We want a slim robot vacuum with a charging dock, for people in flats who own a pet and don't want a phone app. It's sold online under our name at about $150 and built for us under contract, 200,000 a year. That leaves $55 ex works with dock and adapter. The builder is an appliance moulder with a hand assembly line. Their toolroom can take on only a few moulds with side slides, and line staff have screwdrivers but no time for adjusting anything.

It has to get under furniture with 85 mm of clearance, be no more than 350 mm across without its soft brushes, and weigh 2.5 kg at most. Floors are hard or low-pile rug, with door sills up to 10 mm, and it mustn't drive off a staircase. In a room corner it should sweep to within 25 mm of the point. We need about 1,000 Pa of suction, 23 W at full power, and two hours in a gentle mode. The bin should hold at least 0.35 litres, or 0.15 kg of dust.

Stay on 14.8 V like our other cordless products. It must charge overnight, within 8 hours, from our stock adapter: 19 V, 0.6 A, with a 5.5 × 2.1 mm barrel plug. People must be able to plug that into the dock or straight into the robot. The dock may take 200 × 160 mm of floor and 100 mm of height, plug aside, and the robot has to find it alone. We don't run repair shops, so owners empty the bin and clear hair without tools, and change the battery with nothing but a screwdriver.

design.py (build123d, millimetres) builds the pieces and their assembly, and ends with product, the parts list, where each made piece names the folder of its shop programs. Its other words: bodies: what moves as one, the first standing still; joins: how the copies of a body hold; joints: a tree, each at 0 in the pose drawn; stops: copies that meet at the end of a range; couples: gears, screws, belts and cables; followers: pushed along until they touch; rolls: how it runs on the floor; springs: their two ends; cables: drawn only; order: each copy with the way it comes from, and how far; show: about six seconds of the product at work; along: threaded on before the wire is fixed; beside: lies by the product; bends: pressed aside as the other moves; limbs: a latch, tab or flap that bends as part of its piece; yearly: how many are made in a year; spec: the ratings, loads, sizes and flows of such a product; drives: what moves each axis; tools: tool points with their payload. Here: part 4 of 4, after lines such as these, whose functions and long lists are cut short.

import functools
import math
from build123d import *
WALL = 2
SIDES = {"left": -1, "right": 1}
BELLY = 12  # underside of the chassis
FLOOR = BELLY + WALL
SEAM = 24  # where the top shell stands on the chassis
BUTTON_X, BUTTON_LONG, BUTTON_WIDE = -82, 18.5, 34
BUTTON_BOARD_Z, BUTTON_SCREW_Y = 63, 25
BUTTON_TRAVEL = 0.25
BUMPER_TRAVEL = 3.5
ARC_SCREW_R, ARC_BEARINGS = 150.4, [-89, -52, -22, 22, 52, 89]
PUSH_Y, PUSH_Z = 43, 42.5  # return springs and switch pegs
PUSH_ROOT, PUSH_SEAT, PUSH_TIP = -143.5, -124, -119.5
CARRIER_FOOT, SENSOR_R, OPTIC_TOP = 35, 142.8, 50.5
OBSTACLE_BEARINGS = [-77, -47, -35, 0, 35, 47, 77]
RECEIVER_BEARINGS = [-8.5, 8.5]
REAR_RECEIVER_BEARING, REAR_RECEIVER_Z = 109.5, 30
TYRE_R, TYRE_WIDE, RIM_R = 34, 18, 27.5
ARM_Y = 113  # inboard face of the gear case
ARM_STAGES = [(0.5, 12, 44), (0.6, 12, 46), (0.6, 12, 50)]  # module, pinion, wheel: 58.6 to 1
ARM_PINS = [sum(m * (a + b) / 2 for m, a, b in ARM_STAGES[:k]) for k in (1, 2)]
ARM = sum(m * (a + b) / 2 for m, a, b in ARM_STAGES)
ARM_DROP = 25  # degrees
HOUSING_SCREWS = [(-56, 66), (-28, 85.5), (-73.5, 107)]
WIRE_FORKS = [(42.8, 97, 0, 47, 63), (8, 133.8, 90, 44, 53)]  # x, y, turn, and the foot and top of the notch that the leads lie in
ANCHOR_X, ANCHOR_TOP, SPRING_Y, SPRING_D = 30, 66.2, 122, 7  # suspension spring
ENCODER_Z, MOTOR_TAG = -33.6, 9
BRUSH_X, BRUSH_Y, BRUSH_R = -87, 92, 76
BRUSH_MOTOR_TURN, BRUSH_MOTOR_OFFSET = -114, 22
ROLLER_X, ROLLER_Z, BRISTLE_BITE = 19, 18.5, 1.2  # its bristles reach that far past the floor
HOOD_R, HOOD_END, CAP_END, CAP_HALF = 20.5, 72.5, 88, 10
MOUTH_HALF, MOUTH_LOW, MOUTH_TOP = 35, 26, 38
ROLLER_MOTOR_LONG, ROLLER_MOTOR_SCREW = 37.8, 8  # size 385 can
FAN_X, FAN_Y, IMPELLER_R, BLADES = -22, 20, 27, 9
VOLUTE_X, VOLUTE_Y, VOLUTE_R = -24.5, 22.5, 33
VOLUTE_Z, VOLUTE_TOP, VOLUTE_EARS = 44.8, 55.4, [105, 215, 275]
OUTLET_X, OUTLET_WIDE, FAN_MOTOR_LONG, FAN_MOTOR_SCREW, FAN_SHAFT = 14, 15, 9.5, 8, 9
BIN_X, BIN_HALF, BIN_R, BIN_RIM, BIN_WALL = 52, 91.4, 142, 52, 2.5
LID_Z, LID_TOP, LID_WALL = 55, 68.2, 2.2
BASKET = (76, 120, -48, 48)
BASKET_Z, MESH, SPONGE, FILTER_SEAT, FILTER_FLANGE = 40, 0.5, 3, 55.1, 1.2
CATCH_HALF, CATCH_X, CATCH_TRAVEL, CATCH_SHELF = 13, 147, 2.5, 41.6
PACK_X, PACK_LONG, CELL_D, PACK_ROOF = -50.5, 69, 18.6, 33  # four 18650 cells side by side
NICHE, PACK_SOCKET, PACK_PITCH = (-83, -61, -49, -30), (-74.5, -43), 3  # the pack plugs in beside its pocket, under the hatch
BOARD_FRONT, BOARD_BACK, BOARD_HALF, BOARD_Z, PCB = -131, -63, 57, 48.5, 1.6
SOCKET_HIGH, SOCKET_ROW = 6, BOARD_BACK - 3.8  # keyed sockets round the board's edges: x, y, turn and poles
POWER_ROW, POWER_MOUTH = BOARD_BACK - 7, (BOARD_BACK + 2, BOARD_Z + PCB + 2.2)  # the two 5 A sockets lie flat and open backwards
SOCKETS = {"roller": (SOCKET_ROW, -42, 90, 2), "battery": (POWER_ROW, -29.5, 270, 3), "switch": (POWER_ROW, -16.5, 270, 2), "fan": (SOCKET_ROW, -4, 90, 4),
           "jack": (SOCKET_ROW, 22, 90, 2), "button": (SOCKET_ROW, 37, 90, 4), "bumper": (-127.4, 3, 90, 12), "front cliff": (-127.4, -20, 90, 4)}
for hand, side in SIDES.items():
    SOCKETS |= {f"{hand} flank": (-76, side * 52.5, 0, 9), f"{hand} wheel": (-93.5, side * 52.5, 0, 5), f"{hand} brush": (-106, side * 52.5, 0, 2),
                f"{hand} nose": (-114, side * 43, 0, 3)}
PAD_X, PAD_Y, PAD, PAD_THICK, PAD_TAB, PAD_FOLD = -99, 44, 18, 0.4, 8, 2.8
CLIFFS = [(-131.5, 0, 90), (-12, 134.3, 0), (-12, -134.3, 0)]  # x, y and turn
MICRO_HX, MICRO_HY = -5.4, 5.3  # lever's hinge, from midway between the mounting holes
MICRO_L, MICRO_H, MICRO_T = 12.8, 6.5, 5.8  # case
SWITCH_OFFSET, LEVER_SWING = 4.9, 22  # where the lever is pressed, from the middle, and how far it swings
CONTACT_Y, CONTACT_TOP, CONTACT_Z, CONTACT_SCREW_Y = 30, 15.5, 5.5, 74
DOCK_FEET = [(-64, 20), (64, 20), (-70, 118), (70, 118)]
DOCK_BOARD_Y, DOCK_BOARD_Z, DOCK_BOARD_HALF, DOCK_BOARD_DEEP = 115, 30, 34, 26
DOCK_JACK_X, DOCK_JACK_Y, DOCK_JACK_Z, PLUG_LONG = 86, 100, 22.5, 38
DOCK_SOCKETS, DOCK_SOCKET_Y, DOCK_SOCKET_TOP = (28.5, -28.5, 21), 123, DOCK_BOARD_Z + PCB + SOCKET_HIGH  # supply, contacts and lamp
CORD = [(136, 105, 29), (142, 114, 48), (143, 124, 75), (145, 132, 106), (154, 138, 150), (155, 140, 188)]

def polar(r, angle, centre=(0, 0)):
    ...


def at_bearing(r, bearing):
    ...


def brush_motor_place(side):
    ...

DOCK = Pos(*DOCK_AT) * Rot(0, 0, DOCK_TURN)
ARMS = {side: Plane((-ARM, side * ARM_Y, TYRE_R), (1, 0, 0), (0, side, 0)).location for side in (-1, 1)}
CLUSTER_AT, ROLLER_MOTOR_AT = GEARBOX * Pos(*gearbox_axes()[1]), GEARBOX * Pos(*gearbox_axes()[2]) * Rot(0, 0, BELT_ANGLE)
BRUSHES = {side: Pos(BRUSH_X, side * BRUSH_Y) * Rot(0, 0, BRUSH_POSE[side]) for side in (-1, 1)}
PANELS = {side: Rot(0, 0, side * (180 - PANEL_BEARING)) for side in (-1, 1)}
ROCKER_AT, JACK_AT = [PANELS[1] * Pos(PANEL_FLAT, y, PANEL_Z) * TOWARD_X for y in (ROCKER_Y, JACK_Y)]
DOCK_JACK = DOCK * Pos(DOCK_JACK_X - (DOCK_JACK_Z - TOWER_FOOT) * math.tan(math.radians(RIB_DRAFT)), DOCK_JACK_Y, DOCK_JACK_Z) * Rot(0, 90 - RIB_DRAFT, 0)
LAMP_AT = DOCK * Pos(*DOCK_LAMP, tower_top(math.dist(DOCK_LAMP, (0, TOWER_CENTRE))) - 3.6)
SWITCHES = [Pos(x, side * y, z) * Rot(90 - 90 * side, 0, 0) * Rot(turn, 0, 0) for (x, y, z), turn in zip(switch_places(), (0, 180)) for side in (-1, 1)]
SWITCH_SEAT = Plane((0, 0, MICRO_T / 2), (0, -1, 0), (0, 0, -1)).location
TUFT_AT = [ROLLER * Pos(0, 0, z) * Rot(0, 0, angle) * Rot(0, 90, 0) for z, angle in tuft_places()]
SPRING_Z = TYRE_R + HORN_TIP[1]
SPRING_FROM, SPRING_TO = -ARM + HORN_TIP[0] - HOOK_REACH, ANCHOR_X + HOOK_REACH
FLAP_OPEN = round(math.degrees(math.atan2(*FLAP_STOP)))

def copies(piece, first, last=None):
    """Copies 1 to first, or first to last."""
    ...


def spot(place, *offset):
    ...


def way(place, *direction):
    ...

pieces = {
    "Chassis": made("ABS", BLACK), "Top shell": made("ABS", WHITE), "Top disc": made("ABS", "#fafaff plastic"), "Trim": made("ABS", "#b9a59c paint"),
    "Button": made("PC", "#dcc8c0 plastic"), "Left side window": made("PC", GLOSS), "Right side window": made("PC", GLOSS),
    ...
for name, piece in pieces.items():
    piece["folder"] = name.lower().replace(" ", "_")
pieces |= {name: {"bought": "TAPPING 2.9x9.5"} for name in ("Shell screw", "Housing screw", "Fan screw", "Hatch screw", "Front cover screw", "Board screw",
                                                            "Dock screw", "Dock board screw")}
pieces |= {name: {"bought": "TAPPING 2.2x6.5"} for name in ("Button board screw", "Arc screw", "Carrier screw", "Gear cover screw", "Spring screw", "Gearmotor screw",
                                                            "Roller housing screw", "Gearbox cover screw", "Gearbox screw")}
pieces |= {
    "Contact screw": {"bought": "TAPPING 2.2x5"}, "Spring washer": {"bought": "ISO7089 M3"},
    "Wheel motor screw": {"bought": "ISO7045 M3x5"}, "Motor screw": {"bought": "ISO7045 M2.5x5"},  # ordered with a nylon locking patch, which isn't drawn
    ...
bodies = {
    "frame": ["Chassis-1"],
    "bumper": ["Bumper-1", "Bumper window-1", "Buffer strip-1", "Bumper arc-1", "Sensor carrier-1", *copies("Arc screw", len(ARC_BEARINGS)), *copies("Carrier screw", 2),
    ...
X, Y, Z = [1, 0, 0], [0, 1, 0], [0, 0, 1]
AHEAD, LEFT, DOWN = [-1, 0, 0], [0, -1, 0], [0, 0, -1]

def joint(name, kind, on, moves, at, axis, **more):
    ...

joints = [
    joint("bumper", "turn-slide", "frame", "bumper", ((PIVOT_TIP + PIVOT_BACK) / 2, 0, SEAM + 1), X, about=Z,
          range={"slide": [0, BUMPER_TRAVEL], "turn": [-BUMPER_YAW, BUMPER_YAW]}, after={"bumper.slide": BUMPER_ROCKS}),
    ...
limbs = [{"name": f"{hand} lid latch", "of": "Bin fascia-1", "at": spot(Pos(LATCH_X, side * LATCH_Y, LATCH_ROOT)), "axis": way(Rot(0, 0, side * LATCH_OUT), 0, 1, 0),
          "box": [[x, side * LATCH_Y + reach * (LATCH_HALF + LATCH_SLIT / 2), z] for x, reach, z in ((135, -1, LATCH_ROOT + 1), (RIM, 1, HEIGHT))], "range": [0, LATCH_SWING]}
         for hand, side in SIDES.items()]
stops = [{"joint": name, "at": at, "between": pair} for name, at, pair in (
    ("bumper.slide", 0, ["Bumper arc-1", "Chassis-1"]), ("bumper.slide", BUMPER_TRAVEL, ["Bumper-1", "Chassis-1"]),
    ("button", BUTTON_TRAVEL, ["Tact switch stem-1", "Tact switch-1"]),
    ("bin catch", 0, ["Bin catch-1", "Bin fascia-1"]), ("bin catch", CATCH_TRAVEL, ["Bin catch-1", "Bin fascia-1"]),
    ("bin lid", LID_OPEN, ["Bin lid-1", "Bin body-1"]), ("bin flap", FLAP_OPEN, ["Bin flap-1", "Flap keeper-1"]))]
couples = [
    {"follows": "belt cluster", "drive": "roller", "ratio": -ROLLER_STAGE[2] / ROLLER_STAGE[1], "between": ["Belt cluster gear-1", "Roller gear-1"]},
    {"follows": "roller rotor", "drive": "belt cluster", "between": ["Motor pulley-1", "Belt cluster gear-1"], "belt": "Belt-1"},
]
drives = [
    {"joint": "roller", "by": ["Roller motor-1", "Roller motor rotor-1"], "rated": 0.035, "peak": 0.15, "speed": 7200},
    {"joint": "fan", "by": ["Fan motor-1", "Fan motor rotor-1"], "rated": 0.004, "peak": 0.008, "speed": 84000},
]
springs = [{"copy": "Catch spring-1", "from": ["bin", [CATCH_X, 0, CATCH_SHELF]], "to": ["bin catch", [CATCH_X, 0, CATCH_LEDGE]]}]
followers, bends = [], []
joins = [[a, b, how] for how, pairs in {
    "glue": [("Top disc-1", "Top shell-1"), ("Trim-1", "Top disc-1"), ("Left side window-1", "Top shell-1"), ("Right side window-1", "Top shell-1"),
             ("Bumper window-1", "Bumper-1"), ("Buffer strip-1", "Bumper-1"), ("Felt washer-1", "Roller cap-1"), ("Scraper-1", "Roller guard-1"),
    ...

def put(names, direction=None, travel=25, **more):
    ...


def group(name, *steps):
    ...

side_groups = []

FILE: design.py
for k, (hand, side) in enumerate(SIDES.items(), 1):
    case, arm, out, inward = f"{hand.title()} gear case-1", ARMS[side], [0, side, 0], [0, -side, 0]
    pins, motor_screws = copies("Gear pin", 2 * k - 1, 2 * k), copies("Wheel motor screw", 2 * k - 1, 2 * k)
    ear_screws, tufts = copies("Gear cover screw", 3 * k - 2, 3 * k), copies("Side brush tuft", 3 * k - 2, 3 * k)
    bodies |= {
        f"{hand} arm": [case, *pins, *motor_screws, *ear_screws,
                        *[f"{p}-{k}" for p in ("Gear cover", "Wheel motor", "Encoder board", "Axle bush", "Axle end bush", "Spring washer", "Spring screw")]],
        f"{hand} wheel": [f"{p}-{k}" for p in ("Wheel", "Tyre", "Axle", "Axle gear")],
        f"{hand} second gear": [f"Second cluster gear-{k}"],
        f"{hand} first gear": [f"First cluster gear-{k}"],
        f"{hand} rotor": [f"{p}-{k}" for p in ("Wheel motor rotor", "Motor pinion", "Encoder magnet")],
        f"{hand} brush": [f"Side brush hub-{k}", f"Side brush shaft-{k}", *tufts],
        f"{hand} bump lever": [f"Microswitch lever-{k}"],
        f"{hand} drop lever": [f"Microswitch lever-{k + 2}"],
    }
    train = [("wheel", ARM, "Axle gear"), ("second gear", ARM_PINS[1], "Second cluster gear"), ("first gear", ARM_PINS[0], "First cluster gear"), ("rotor", 0, "Motor pinion")]
    joints += [joint(f"{hand} arm", "hinge", "frame", f"{hand} arm", spot(arm, 0, 0, -10), Y, range=[0, ARM_DROP], lifted=True),
               *[joint(f"{hand} {name}", "hinge", f"{hand} arm", f"{hand} {name}", spot(arm, x, 0, 5), LEFT) for name, x, _ in train],
               joint(f"{hand} brush", "hinge", "frame", f"{hand} brush", (BRUSH_X, side * BRUSH_Y, SEAM), [0, 0, side])]
    for name, number, presser in (("bump", k, "Bumper-1"), ("drop", k + 2, case)):
        place = SWITCHES[number - 1]
        joints.append(joint(f"{hand} {name} switch", "hinge", "frame", f"{hand} {name} lever", spot(place * SWITCH_SEAT, MICRO_HX, MICRO_HY, MICRO_T / 2), way(place, 0, 0, 1), range=[0, LEVER_SWING]))
        followers.append({"joint": f"{hand} {name} switch", "between": [f"Microswitch lever-{number}", presser], "toward": -1})
    stops += [{"joint": f"{hand} arm", "at": at, "between": [case, "Chassis-1"]} for at in (0, ARM_DROP)]
    couples += [{"follows": f"{hand} {fast[0]}", "drive": f"{hand} {slow[0]}", "ratio": -wheel_teeth / pinion_teeth, "between": [f"{fast[2]}-{k}", f"{slow[2]}-{k}"]}
                for slow, fast, (_, pinion_teeth, wheel_teeth) in zip(train, train[1:], ARM_STAGES[::-1])]
    drives += [{"joint": f"{hand} wheel", "by": [f"Wheel motor-{k}", f"Wheel motor rotor-{k}"], "rated": 0.15, "peak": 0.35, "speed": 510},
               {"joint": f"{hand} brush", "by": [f"Side brush gearmotor-{k}", f"Side brush shaft-{k}"], "rated": 0.03, "peak": 0.08, "speed": 900}]
    springs += [{"copy": f"Suspension spring-{k}", "from": [f"{hand} arm", [SPRING_FROM, side * SPRING_Y, SPRING_Z]], "to": ["frame", [SPRING_TO, side * SPRING_Y, SPRING_Z]]},
                {"copy": f"Bumper spring-{k}", "from": ["bumper", [PUSH_ROOT, side * PUSH_Y, PUSH_Z]], "to": ["frame", [PUSH_SEAT, side * PUSH_Y, PUSH_Z]]}]
    # The tyre is stretched over its keyed rim
    joins += [[f"{a}-{k}", f"{b}-{k}", "press"] for a, b in (("Tyre", "Wheel"), ("Axle", "Wheel"), ("Axle gear", "Axle"), ("Motor pinion", "Wheel motor rotor"),
                                                           ("Encoder magnet", "Wheel motor rotor"), ("Axle end bush", "Gear cover"))]
    joins += [[c, case, "press"] for c in (*pins, f"Axle bush-{k}")] + [[c, f"Side brush hub-{k}", "overmould"] for c in tufts]
    bends += [[c, f"{part}-{k}"] for c in tufts for part in ("Tyre", "Wheel")]
    joins += [[f"Encoder board-{k}", f"Wheel motor-{k}", "solder"], [f"Side brush hub-{k}", f"Side brush shaft-{k}", "snap"]]
    side_groups += [
        group(f"{hand} motor", put([f"Wheel motor-{k}", f"Wheel motor rotor-{k}"]), put(f"Encoder board-{k}", inward), put(f"Encoder magnet-{k}", inward)),
        group(f"{hand} wheel", put(f"Wheel-{k}"), put(f"Tyre-{k}", out), put(f"Axle-{k}", inward, 40)),
        group(f"{hand} gear cover", put(f"Gear cover-{k}"), put(f"Axle end bush-{k}", inward)),
        group(f"{hand} wheel module", put(case), put(f"Axle bush-{k}", inward), put(pins, out), put(f"@{hand} motor", inward, 45), put(motor_screws, out),
              put(f"Motor pinion-{k}", out), put(f"@{hand} wheel", inward, 40), put(f"Axle gear-{k}", out), put(f"First cluster gear-{k}", out),
              put(f"Second cluster gear-{k}", out), put(f"@{hand} gear cover", out), put(ear_screws, out)),
        # The tufts lie in the hub's mould, and are not put in afterwards
        group(f"{hand} brush", put(f"Side brush hub-{k}"), *[put(c, way(BRUSHES[side], *polar(1, 120 * n), 0), 18) for n, c in enumerate(tufts)]),
    ]

order = [
    *side_groups,
    group("caster", put("Caster fork-1"), put("Caster stem-1", DOWN, 40), put("Caster roller-1", DOWN), put("Caster pin-1", Y, 30)),
    group("roller drive", put("Gearbox case-1"), put(["Roller bearing outer ring-1", "Roller bearing inner ring-1"], LEFT), put("Roller pin-1", LEFT),
          put(["Roller motor-1", "Roller motor rotor-1"], Y), put(copies("Motor screw", 2), LEFT), put("Motor pulley-1", LEFT), put("Roller gear-1", LEFT, 30),
          put("Belt cluster gear-1", LEFT), put("Belt-1", in_place="threaded"), put("Gearbox cover-1", LEFT), put(copies("Gearbox cover screw", 3), LEFT),
          put("Roller housing-1", Y, 60), put(copies("Gearbox screw", 2), Y, 10), put("Mouth seal-1", X)),
    group("blower", put("Volute-1"), put(["Fan motor-1", "Fan motor rotor-1"], DOWN), put(copies("Motor screw", 3, 4), Z), put("Impeller-1", Z)),
    group("duct", put("Duct floor-1"), put("Duct cover-1", Z), put("Port seal-1", X)),
    group("right panel", put("Right side window-1"), put(["Power switch-1", "Power switch rocker-1"], way(ROCKER_AT, 0, 0, 1)),
          put("Charging socket-1", way(JACK_AT, 0, 0, 1)), put("Socket nut-1", way(JACK_AT, 0, 0, -1))),
    group("button board", put("Button board-1"), put(["Tact switch-1", "Tact switch stem-1"], Z)),
    group("top", put("Top shell-1"), put("Button-1", DOWN), put("@button board", DOWN), put(copies("Button board screw", 2), DOWN),
          put("Left side window-1", way(PANELS[-1], -1, 0, 0)), put("@right panel", way(PANELS[1], -1, 0, 0))),
    group("optics", put("Sensor carrier-1"), put(copies("Obstacle sensor", len(OBSTACLE_BEARINGS)) + copies("Infrared receiver", 2), Z)),
    group("bumper", put("Bumper-1"), put("Bumper window-1", AHEAD, 150), put("Buffer strip-1", AHEAD, 150), put("@optics", X, 170), put(copies("Carrier screw", 2), X),
          put(copies("Bumper spring", 2), X, 30)),
    group("cap", put("Roller cap-1"), put("Roller bush-1", LEFT), put("Felt washer-1", LEFT)),
    group("roller", put("Roller core-1"), put("Roller plug-1", Y), put("Roller pin-2", Y),
          *[put(tuft, way(place, 0, 0, 1), 8) for tuft, place in zip(copies("Roller tuft", len(TUFT_AT)), TUFT_AT)], put("@cap", Y)),
    group("guard", put("Roller guard-1"), put("Scraper-1", Z)),
    group("fascia", put("Bin fascia-1"), put("Bin catch-1", AHEAD, 60), put("Catch spring-1", in_place="threaded")),  # it is squeezed onto its peg
    group("filters", put("Filter frame-1"), put("Filter mesh-1", Z), put("Filter sponge-1", Z), put(["Lid seal-1", "Filter seal-1"], Z), put("Fine filter-1", Z)),
    group("bin", put("Bin body-1"), put("@fascia", X, 60), put("Bin flap-1", Z, 40), put("Flap keeper-1", Z), put("@filters", Z),
          put("Bin lid-1", Z), put("Lid pin-1", LEFT), put("Lid pin-2", Y)),
    group("dock hood", put("Dock hood-1"), put("Dock lamp-1", DOWN, 90),
          put("Charging socket-2", way(DOCK_JACK, 0, 0, 1)), put("Socket nut-2", path=[way(DOCK_JACK, 0, 0, -12), [0, 0, -40]])),
    group("dock", put("Dock base-1"), put(copies("Dock contact", 2), Z), put(copies("Contact screw", 2), Z), put("Dock board-1", Z), put("Beam mask-1", Z),
          put(copies("Dock board screw", 2), Z), put("Dock ramp-1", Z, 80), put("@dock hood", Z, 90), put(copies("Dock screw", 2), DOWN, 80),
          put(copies("Dock foot", len(DOCK_FEET)), DOWN), put("Adapter plug-1", way(DOCK_JACK, 0, 0, 1))),
    group("front cover", put("Front cover-1"), put(copies("Charging pad", 2), DOWN)),
    put("Chassis-1"),
    put("@front cover", DOWN), put(copies("Front cover screw", 2), DOWN),
    put(copies("Cliff window", 3), Z, 60), put(copies("Cliff sensor", 3), Z, 60), put(copies("Infrared receiver", 3, 4), Z, 60),
    *[put([f"Microswitch-{k}", f"Microswitch lever-{k}", f"Microswitch terminals-{k}"], Z, 40) for k in range(1, 5)],
    put("@caster", DOWN, 40), put("Caster ring-1", Z), put("Battery socket-1", Z, 40),
    *[put([f"Side brush gearmotor-{k}", f"Side brush shaft-{k}"], Z, 70) for k in (1, 2)], put(copies("Gearmotor screw", 6), Z, 50),
    put("@roller drive", Z, 70), put(copies("Roller housing screw", 4), Z, 50),
    *[put(f"@{hand} wheel module", DOWN, 70) for hand in SIDES],
    put(["Left wheel housing-1", "Right wheel housing-1"], DOWN), put(copies("Housing screw", 2 * len(HOUSING_SCREWS)), DOWN),
    put(copies("Suspension spring", 2), Z), put("Spring washer-1", LEFT), put("Spring washer-2", Y), put(copies("Spring washer", 3, 4), Z),
    put("Spring screw-1", LEFT), put("Spring screw-2", Y), put(copies("Spring screw", 3, 4), Z),
    put("@blower", Z, 40), put("@duct", Z), put(copies("Fan screw", 3), Z),
    put("Main board-1", Z), put("Board cover-1", Z), put(copies("Board screw", 4), Z),
    put("@bin", X, 120),
    put("@top", Z, 60), put(copies("Shell screw", 6), DOWN, 60),
    put("@bumper", AHEAD, 170), put("Bumper arc-1", DOWN), put(copies("Arc screw", len(ARC_BEARINGS)), DOWN),
    put("Battery plug-1", DOWN), put("Battery-1", DOWN, 40), put("Battery hatch-1", DOWN), put(copies("Hatch screw", 2), DOWN),
    put("@roller", path=[[0, 5.2, 0], [0, 0, -45]]), put("@guard", DOWN),
    *[put(f"@{hand} brush", DOWN) for hand in SIDES],
    put("Top disc-1", Z), put("Trim-1", Z),
    put("@dock", Z, 100),
]


# Rails: the pack gives 14.8 V (2.6 Ah, 5 A; all drives at their peaks take 4.4 A) through a 5 A fuse and the rocker, which cuts all drives, to the main board.
# The adapter's 19 V, 0.6 A reaches the board through the dock and the pads, or through the side socket; a charger chip holds the pack to 0.5 A and 16.8 V.
# The board makes 3.3 V, 0.15 A for its controller and the sensors from the pack or the adapter, whichever is higher, so a flat pack is charged too.
# Wheel motors: an H-bridge each (limited to 0.5 A, or 0.35 N m at the wheel), in one 5-core lead with their Hall encoders.
# Roller (2 A peak) and side brushes (0.4 A): a low-side switch and a shunt each, by which the controller stops a jammed brush.
# Fan (0.63 A): its own driver, with supply, speed command and speed signal on four wires.
# Emitters of the seven obstacle and three cliff sensors (10 mA each from 3.3 V): one low-side switch pulses them all.
# To inputs of the controller: cliff sensors (4 cores: 3.3 V, emitter, signal, ground), rear receivers (3 cores), button board (4 cores), switches (2 wires each),
# and the bumper's nine modules (12 cores: 3.3 V, emitter and ground, which loop from module to module, and a signal for each).
def cable(d, colour, *points):
    """Each point is a place on the frame, or (body, place); the cable leaves and arrives along its end segments."""
    stations = [p if isinstance(p[0], str) else ("frame", p) for p in points]
    places = [Vector(place) for _, place in stations]
    steps = [(b - a) / (b - a).length ** 2 for a, b in zip(places, places[1:])]
    headings = [before + after for before, after in zip(steps[:1] + steps, steps + steps[-1:])]  # along the arc through each point and its neighbours
    return {"d": d, "finish": f"{colour} plastic",
            "through": [[body, spot(Pos(place)), spot(Pos(heading.normalized()))] for (body, place), heading in zip(stations, headings)]}


def plugged(name, along=0):
    """Where a wire rises out of a socket of the main board."""
    x, y, turn, _ = SOCKETS[name]
    return [(*polar(along, turn, (x, y)), BOARD_Z + PCB + SOCKET_HIGH + rise) for rise in (0, 1)]


def plugged_flat(name, along):
    """Where a wire leaves a flat socket at the main board's rear edge."""
    x, z = POWER_MOUTH
    return [(x + out, SOCKETS[name][1] - along, z) for out in (0, 4)]


def on(place, *points):
    return [tuple(spot(place, *p)) for p in points]


POLES = ((-1, "red"), (1, "black"))
(FORK_X, FORK_Y, _, FORK_LOW, _), (FLANK_FORK_X, FLANK_FORK_Y, _, FLANK_FORK_LOW, _) = WIRE_FORKS
cables = []
for n, colour in ((-1, "red"), (0, "white"), (1, "black")):
    x, y = PACK_SOCKET[0] - PACK_PITCH * n, PACK_SOCKET[1]
    cables += [
        cable(1.5, colour, *plugged_flat("battery", PACK_PITCH * n), (-49 - 2 * n, -34 - n, 49), (-52 - 1.5 * n, -43 + 2 * n, 44), (-63, y + 2.2 * n, 45.3),
              (x + 2.5, y + 1.2 * n, 44.8), (x, y, PACK_ROOF + WALL + 5)),
        cable(1.5, colour, (x, y, PACK_ROOF - 10), (x + 0.5, y, 19.5 - n), (-68.5, y - 1.5, 16 - 1.6 * n), (-64.5, y - 3, 21 - 1.6 * n), (-64.5, y + 1, 23.4 - 1.6 * n), (-64.5, -2 * CELL_D, 23.4 - 1.6 * n)),
    ]
cables += [cable(1.1, colour, *plugged("fan", 2 * n), (-62, 1.5 * n - 6, 63), (-57, 1.3 * n - 8, 56), (-55, 1.3 * n - 8, 46), (-45 - n, n - 2, 40.5),
                 *[(*polar(r, 225 - 6 * n, (FAN_X, FAN_Y)), 40) for r in (18, 14)]) for n, colour in ((-1.5, "red"), (-0.5, "black"), (0.5, "blue"), (1.5, "yellow"))]
front_optics = sorted(OBSTACLE_BEARINGS + RECEIVER_BEARINGS)
for a, b in zip(front_optics, front_optics[1:]):
    steps = max(2, round((b - a) / 7))
    ends = [[(*at_bearing(SENSOR_R + 1, bearing), OPTIC_TOP + rise) for rise in (0, 1.5)] for bearing in (a + 1.2, b - 1.2)]
    between = [(*at_bearing(145 if steps == 2 else 147, a + (b - a) * k / steps), 60) for k in range(1, steps)]
    cables.append(cable(2.2, "black", *[("bumper", p) for p in ends[0] + between + ends[1][::-1]]))
bumper_slack = [(-128, 13, 66), (-131, 28, 63), (-134, 34, 51), (-130, 28, 41), (-120, 19, 39.5), (-101, 24, 41), (-86, 23, 41), (-82, 13, 41), (-91, 5, 41), (-102, 7, 41),
                (-119, 10, 40), (-132, 15, 42), (-135, 20, 52), (-137.5, 14, 62)]
button_slack = [(-71, 42, 63), (-83, 45.5, 62), (-99, 40, 63), (-112, 24, 64), (-115, 3, 64), (-107, -6, 64), (-98, 3, 64), (-97, 27, 67), (-94, 42, 67), (-86.5, 46, 66.8)]
cables += [
    cable(3, "black", *plugged("bumper"), *bumper_slack, *[("bumper", p) for p in ((-142, 3.5, 61), (-SENSOR_R - 0.5, 0, 54), (-SENSOR_R - 0.5, 0, OPTIC_TOP))]),
    cable(2.2, "black", *plugged("button"), *button_slack, *[(BUTTON_X, BUTTON_SCREW_Y + y, 66.6) for y in (16, 13)]),
    cable(2.2, "black", *plugged("front cliff"), (-130.5, -15, 65), (-134, -8, 58), (-134, -5, 45), *[(CLIFFS[0][0], 0, z) for z in (31, SEAM + 2.2)]),
]
for pole, colour in POLES:
    flank = [(-45, 50 + pole, 65), (-5, 62 + pole, 63), (33, 74 + pole, 58), (FORK_X - pole, FORK_Y, FORK_LOW + 4.5)]
    to_contact = [(-37, 121 + pole, 45), (-41, 117 + pole, 33), *([(-41, 108, 18)] if pole > 0 else [(-33, 112, 16), (0, 108, 9), (34, 103, 8)])]
    cables += [
        cable(1.4, colour, *plugged("roller", pole), (-58, -40 + pole, 64), (-35, -27 + pole, 61),
              *on(ROLLER_MOTOR_AT, *[(-9.1 * pole, 0, -ROLLER_MOTOR_LONG - back) for back in (10, 5)])),
        cable(1.5, "red", *plugged_flat("switch", PACK_PITCH * pole / 2), (-50 + pole, -14, 57), (-49 + pole, -3, 65), (-50 + pole, 28, 66), *flank, (49 - pole, 105 - pole, 48), (61, 103 - pole, 41),
              *on(ROCKER_AT, (2.5 + 2.5 * pole, 0, -22), (2.5 + 2.5 * pole, 0, -16.5))),
        cable(1.2, colour, *plugged("jack", pole), (-60, 27 + pole, 63.5), *[(x, y, z - 2.5) for x, y, z in flank], (46 - pole, 111, 43), *on(JACK_AT, (0, 2 * pole, -18), (0, 2 * pole, -13))),
        cable(1.2, colour, *on(DOCK_JACK, (2 * pole, 0, -13), (2 * pole, 0, -17)),
              *on(DOCK, (62, 110, 28 - pole), (50, 116, 39 - pole), (37, 121, 47 + pole), *[(DOCK_SOCKETS[0] - pole, DOCK_SOCKET_Y, DOCK_SOCKET_TOP + rise) for rise in (4, 0)])),
        cable(1.2, colour, *on(DOCK, *[(DOCK_SOCKETS[1] - pole, DOCK_SOCKET_Y, DOCK_SOCKET_TOP + rise) for rise in (0, 4)], *to_contact,  # plus goes to the contact under the robot's right pad
                               *[(-pole * PAD_Y, y, z) for y, z in ((92, 8), (CONTACT_SCREW_Y + 8, 6.5), (CONTACT_SCREW_Y + 3.5, 6.4))])),
        cable(1, colour, *on(DOCK, *[(DOCK_SOCKETS[2] + pole, DOCK_SOCKET_Y, DOCK_BOARD_Z + PCB + rise) for rise in (0, 14)], (30 + pole, 116, 62)), *on(LAMP_AT, (1.2 * pole, 0, -10), (1.2 * pole, 0, -4))),
    ]
for k, (hand, side) in enumerate(SIDES.items()):
    def flip(*points):
        return [(x, side * y, z) for x, y, z in points]

    cliff_x, cliff_y, _ = CLIFFS[1]
    encoder_y = side * (ARM_Y + ENCODER_Z - 2.2)
    to_cliff = [(-75, 49.5, 66), (-61, 50, 67.5), (-40, 61, 67.5), (0, 71, 67.5), (32, 81, 65), (FORK_X, FORK_Y, FORK_LOW + 8.5), (42, 120, 52), (35, 131.7, 49), (22, 131.8, 47),
                (FLANK_FORK_X, FLANK_FORK_Y, FLANK_FORK_LOW + 1.5), (cliff_x + 5, cliff_y, 42), (cliff_x, cliff_y, 32), (cliff_x, cliff_y, SEAM + 2.2)]
    to_receiver = [(-67, 53, 65.5), (-41, 65, 67.5), (0, 75, 67.5), (32, 85, 67), (FORK_X, FORK_Y, FORK_LOW + 13), (45.5, 124, 57)]
    cables += [
        cable(2.4, "black", *plugged(f"{hand} wheel"), *flip((-88, 56, 66), (-77, 57.3, 67.5), (-64, 66, 67.5), (-53, 75.5, 63)), *[(f"{hand} arm", (-ARM, encoder_y, TYRE_R + z)) for z in (21, 18)]),
        cable(1.4, "red" if side > 0 else "black", *plugged(f"{hand} nose", 2), *flip((-114, 51, 63), (-116, 60, 57), (-115, 60, 38), (-109, 56, 30), (-102, 51.3, 24),
              (PAD_X, PAD_Y + 7.3, 17), (PAD_X, PAD_Y + 7.3, BELLY + PAD_THICK))),
        cable(2.2, "black", *plugged(f"{hand} flank", -5), *flip(*to_cliff)),
        cable(2.2, "black", *plugged(f"{hand} flank", 2), *flip(*to_receiver), *[(*at_bearing(SENSOR_R + 0.6, side * REAR_RECEIVER_BEARING), REAR_RECEIVER_Z + z) for z in (18, 14)]),
    ]
    for pole, colour in POLES:
        bump_tag, drop_tag = [on(SWITCHES[n], *[(4.5, 2.54 + 2.54 * pole, -side * z) for z in (3.5, 0.6)]) for n in (k, k + 2)]
        cables += [
            cable(1.2, colour, *plugged(f"{hand} brush", pole), *flip((-103 + 3 * pole, 60, 65)), *on(brush_motor_place(side), *[(BRUSH_MOTOR_OFFSET, 8 * pole * side, z) for z in (37, 33)])),
            cable(1, colour, *plugged(f"{hand} nose", pole - 1), *flip((-118 + pole, 50, 62), (-119 + pole, 58, 56), (-113 + pole, 59, 41), (-105, 55 + pole, 35.5)), *bump_tag),
            cable(1, colour, *plugged(f"{hand} flank", 7 + pole), *flip((-62 + pole, 57, 62), (-41 + pole, 76, 64), (-31 + pole, 94, 66), (-26, 103.5 - 2.5 * pole, 66.5)), *drop_tag),
        ]
cables.append(cable(2.2, "black", *on(DOCK_JACK, (0, 0, PLUG_LONG), (0, 0, PLUG_LONG + 3)), *on(DOCK, *CORD)))  # the adapter's cord rises up the wall

product = {
    "name": "Slim robot vacuum cleaner with charging dock",
    "yearly": 200000,
    "pieces": pieces,
    "bodies": bodies,
    "joins": joins,
    "joints": joints,
    "limbs": limbs,
    "stops": stops,
    "couples": couples,
    "followers": followers,
    "bends": bends,
    "springs": springs,
    "drives": drives,
    "cables": cables,
    "order": order,
    "beside": ["Dock base-1"],
    "rolls": {"along": AHEAD, "wheels": [["left wheel", "Tyre-1"], ["right wheel", "Tyre-2"], ["caster roll", "Caster roller-1"]]},
    "tools": [{"on": "Bin body-1", "at": [90, 0, FLOOR + BIN_WALL], "payload_kg": 0.15}],
    "show": [
        {"move": {"button": BUTTON_TRAVEL}, "seconds": 0.3},
        {"move": {"button": 0}, "light": True, "seconds": 0.3},
        {"move": {"roll": 300, "left brush": 720, "right brush": 720, "roller": 1800, "fan": 3600, "bin flap": 60}, "seconds": 2.5, "steady": True},
        {"move": {"bumper.slide": BUMPER_TRAVEL, "left brush": 840, "right brush": 840, "roller": 2160, "fan": 4320}, "seconds": 0.4, "steady": True},
        {"move": {"roll": 0, "bumper.slide": 0, "caster swivel": 180, "left brush": 1440, "right brush": 1440, "roller": 3600, "fan": 7200}, "seconds": 2, "steady": True},
        {"move": {"bin catch": CATCH_TRAVEL, "bin flap": 0}, "seconds": 0.3},
        {"move": {"bin": 80}, "seconds": 0.8},
        {"move": {"bin": 0}, "seconds": 0.8},
    ],
    # 2200 g for the robot, and an estimate of 150 g for the dock. 23 W is the full power; the two hours are in the gentle mode.
    # The air flows from the roller to the filters, and from the filters through the fan.
    "spec": {"grams": 2350, "volts": 14.8, "watts": 23, "run_hours": 2,
             "flows": [{"of": "air", "bar": 0.01, "in": [ROLLER_X + HOOD_R + 1, 0, MOUTH_LOW + 6], "out": [BASKET[0] + 10, 0, BASKET_Z - 2], "open": {"bin flap": FLAP_OPEN}, "bore": 8},
                       {"of": "air", "bar": 0.01, "in": [BASKET[0] + 10, 0, LID_Z + 5], "out": [OUTLET_X - 2, VOLUTE_Y + VOLUTE_R - OUTLET_WIDE / 2, VOLUTE_Z + 6], "bore": 3}]},
}
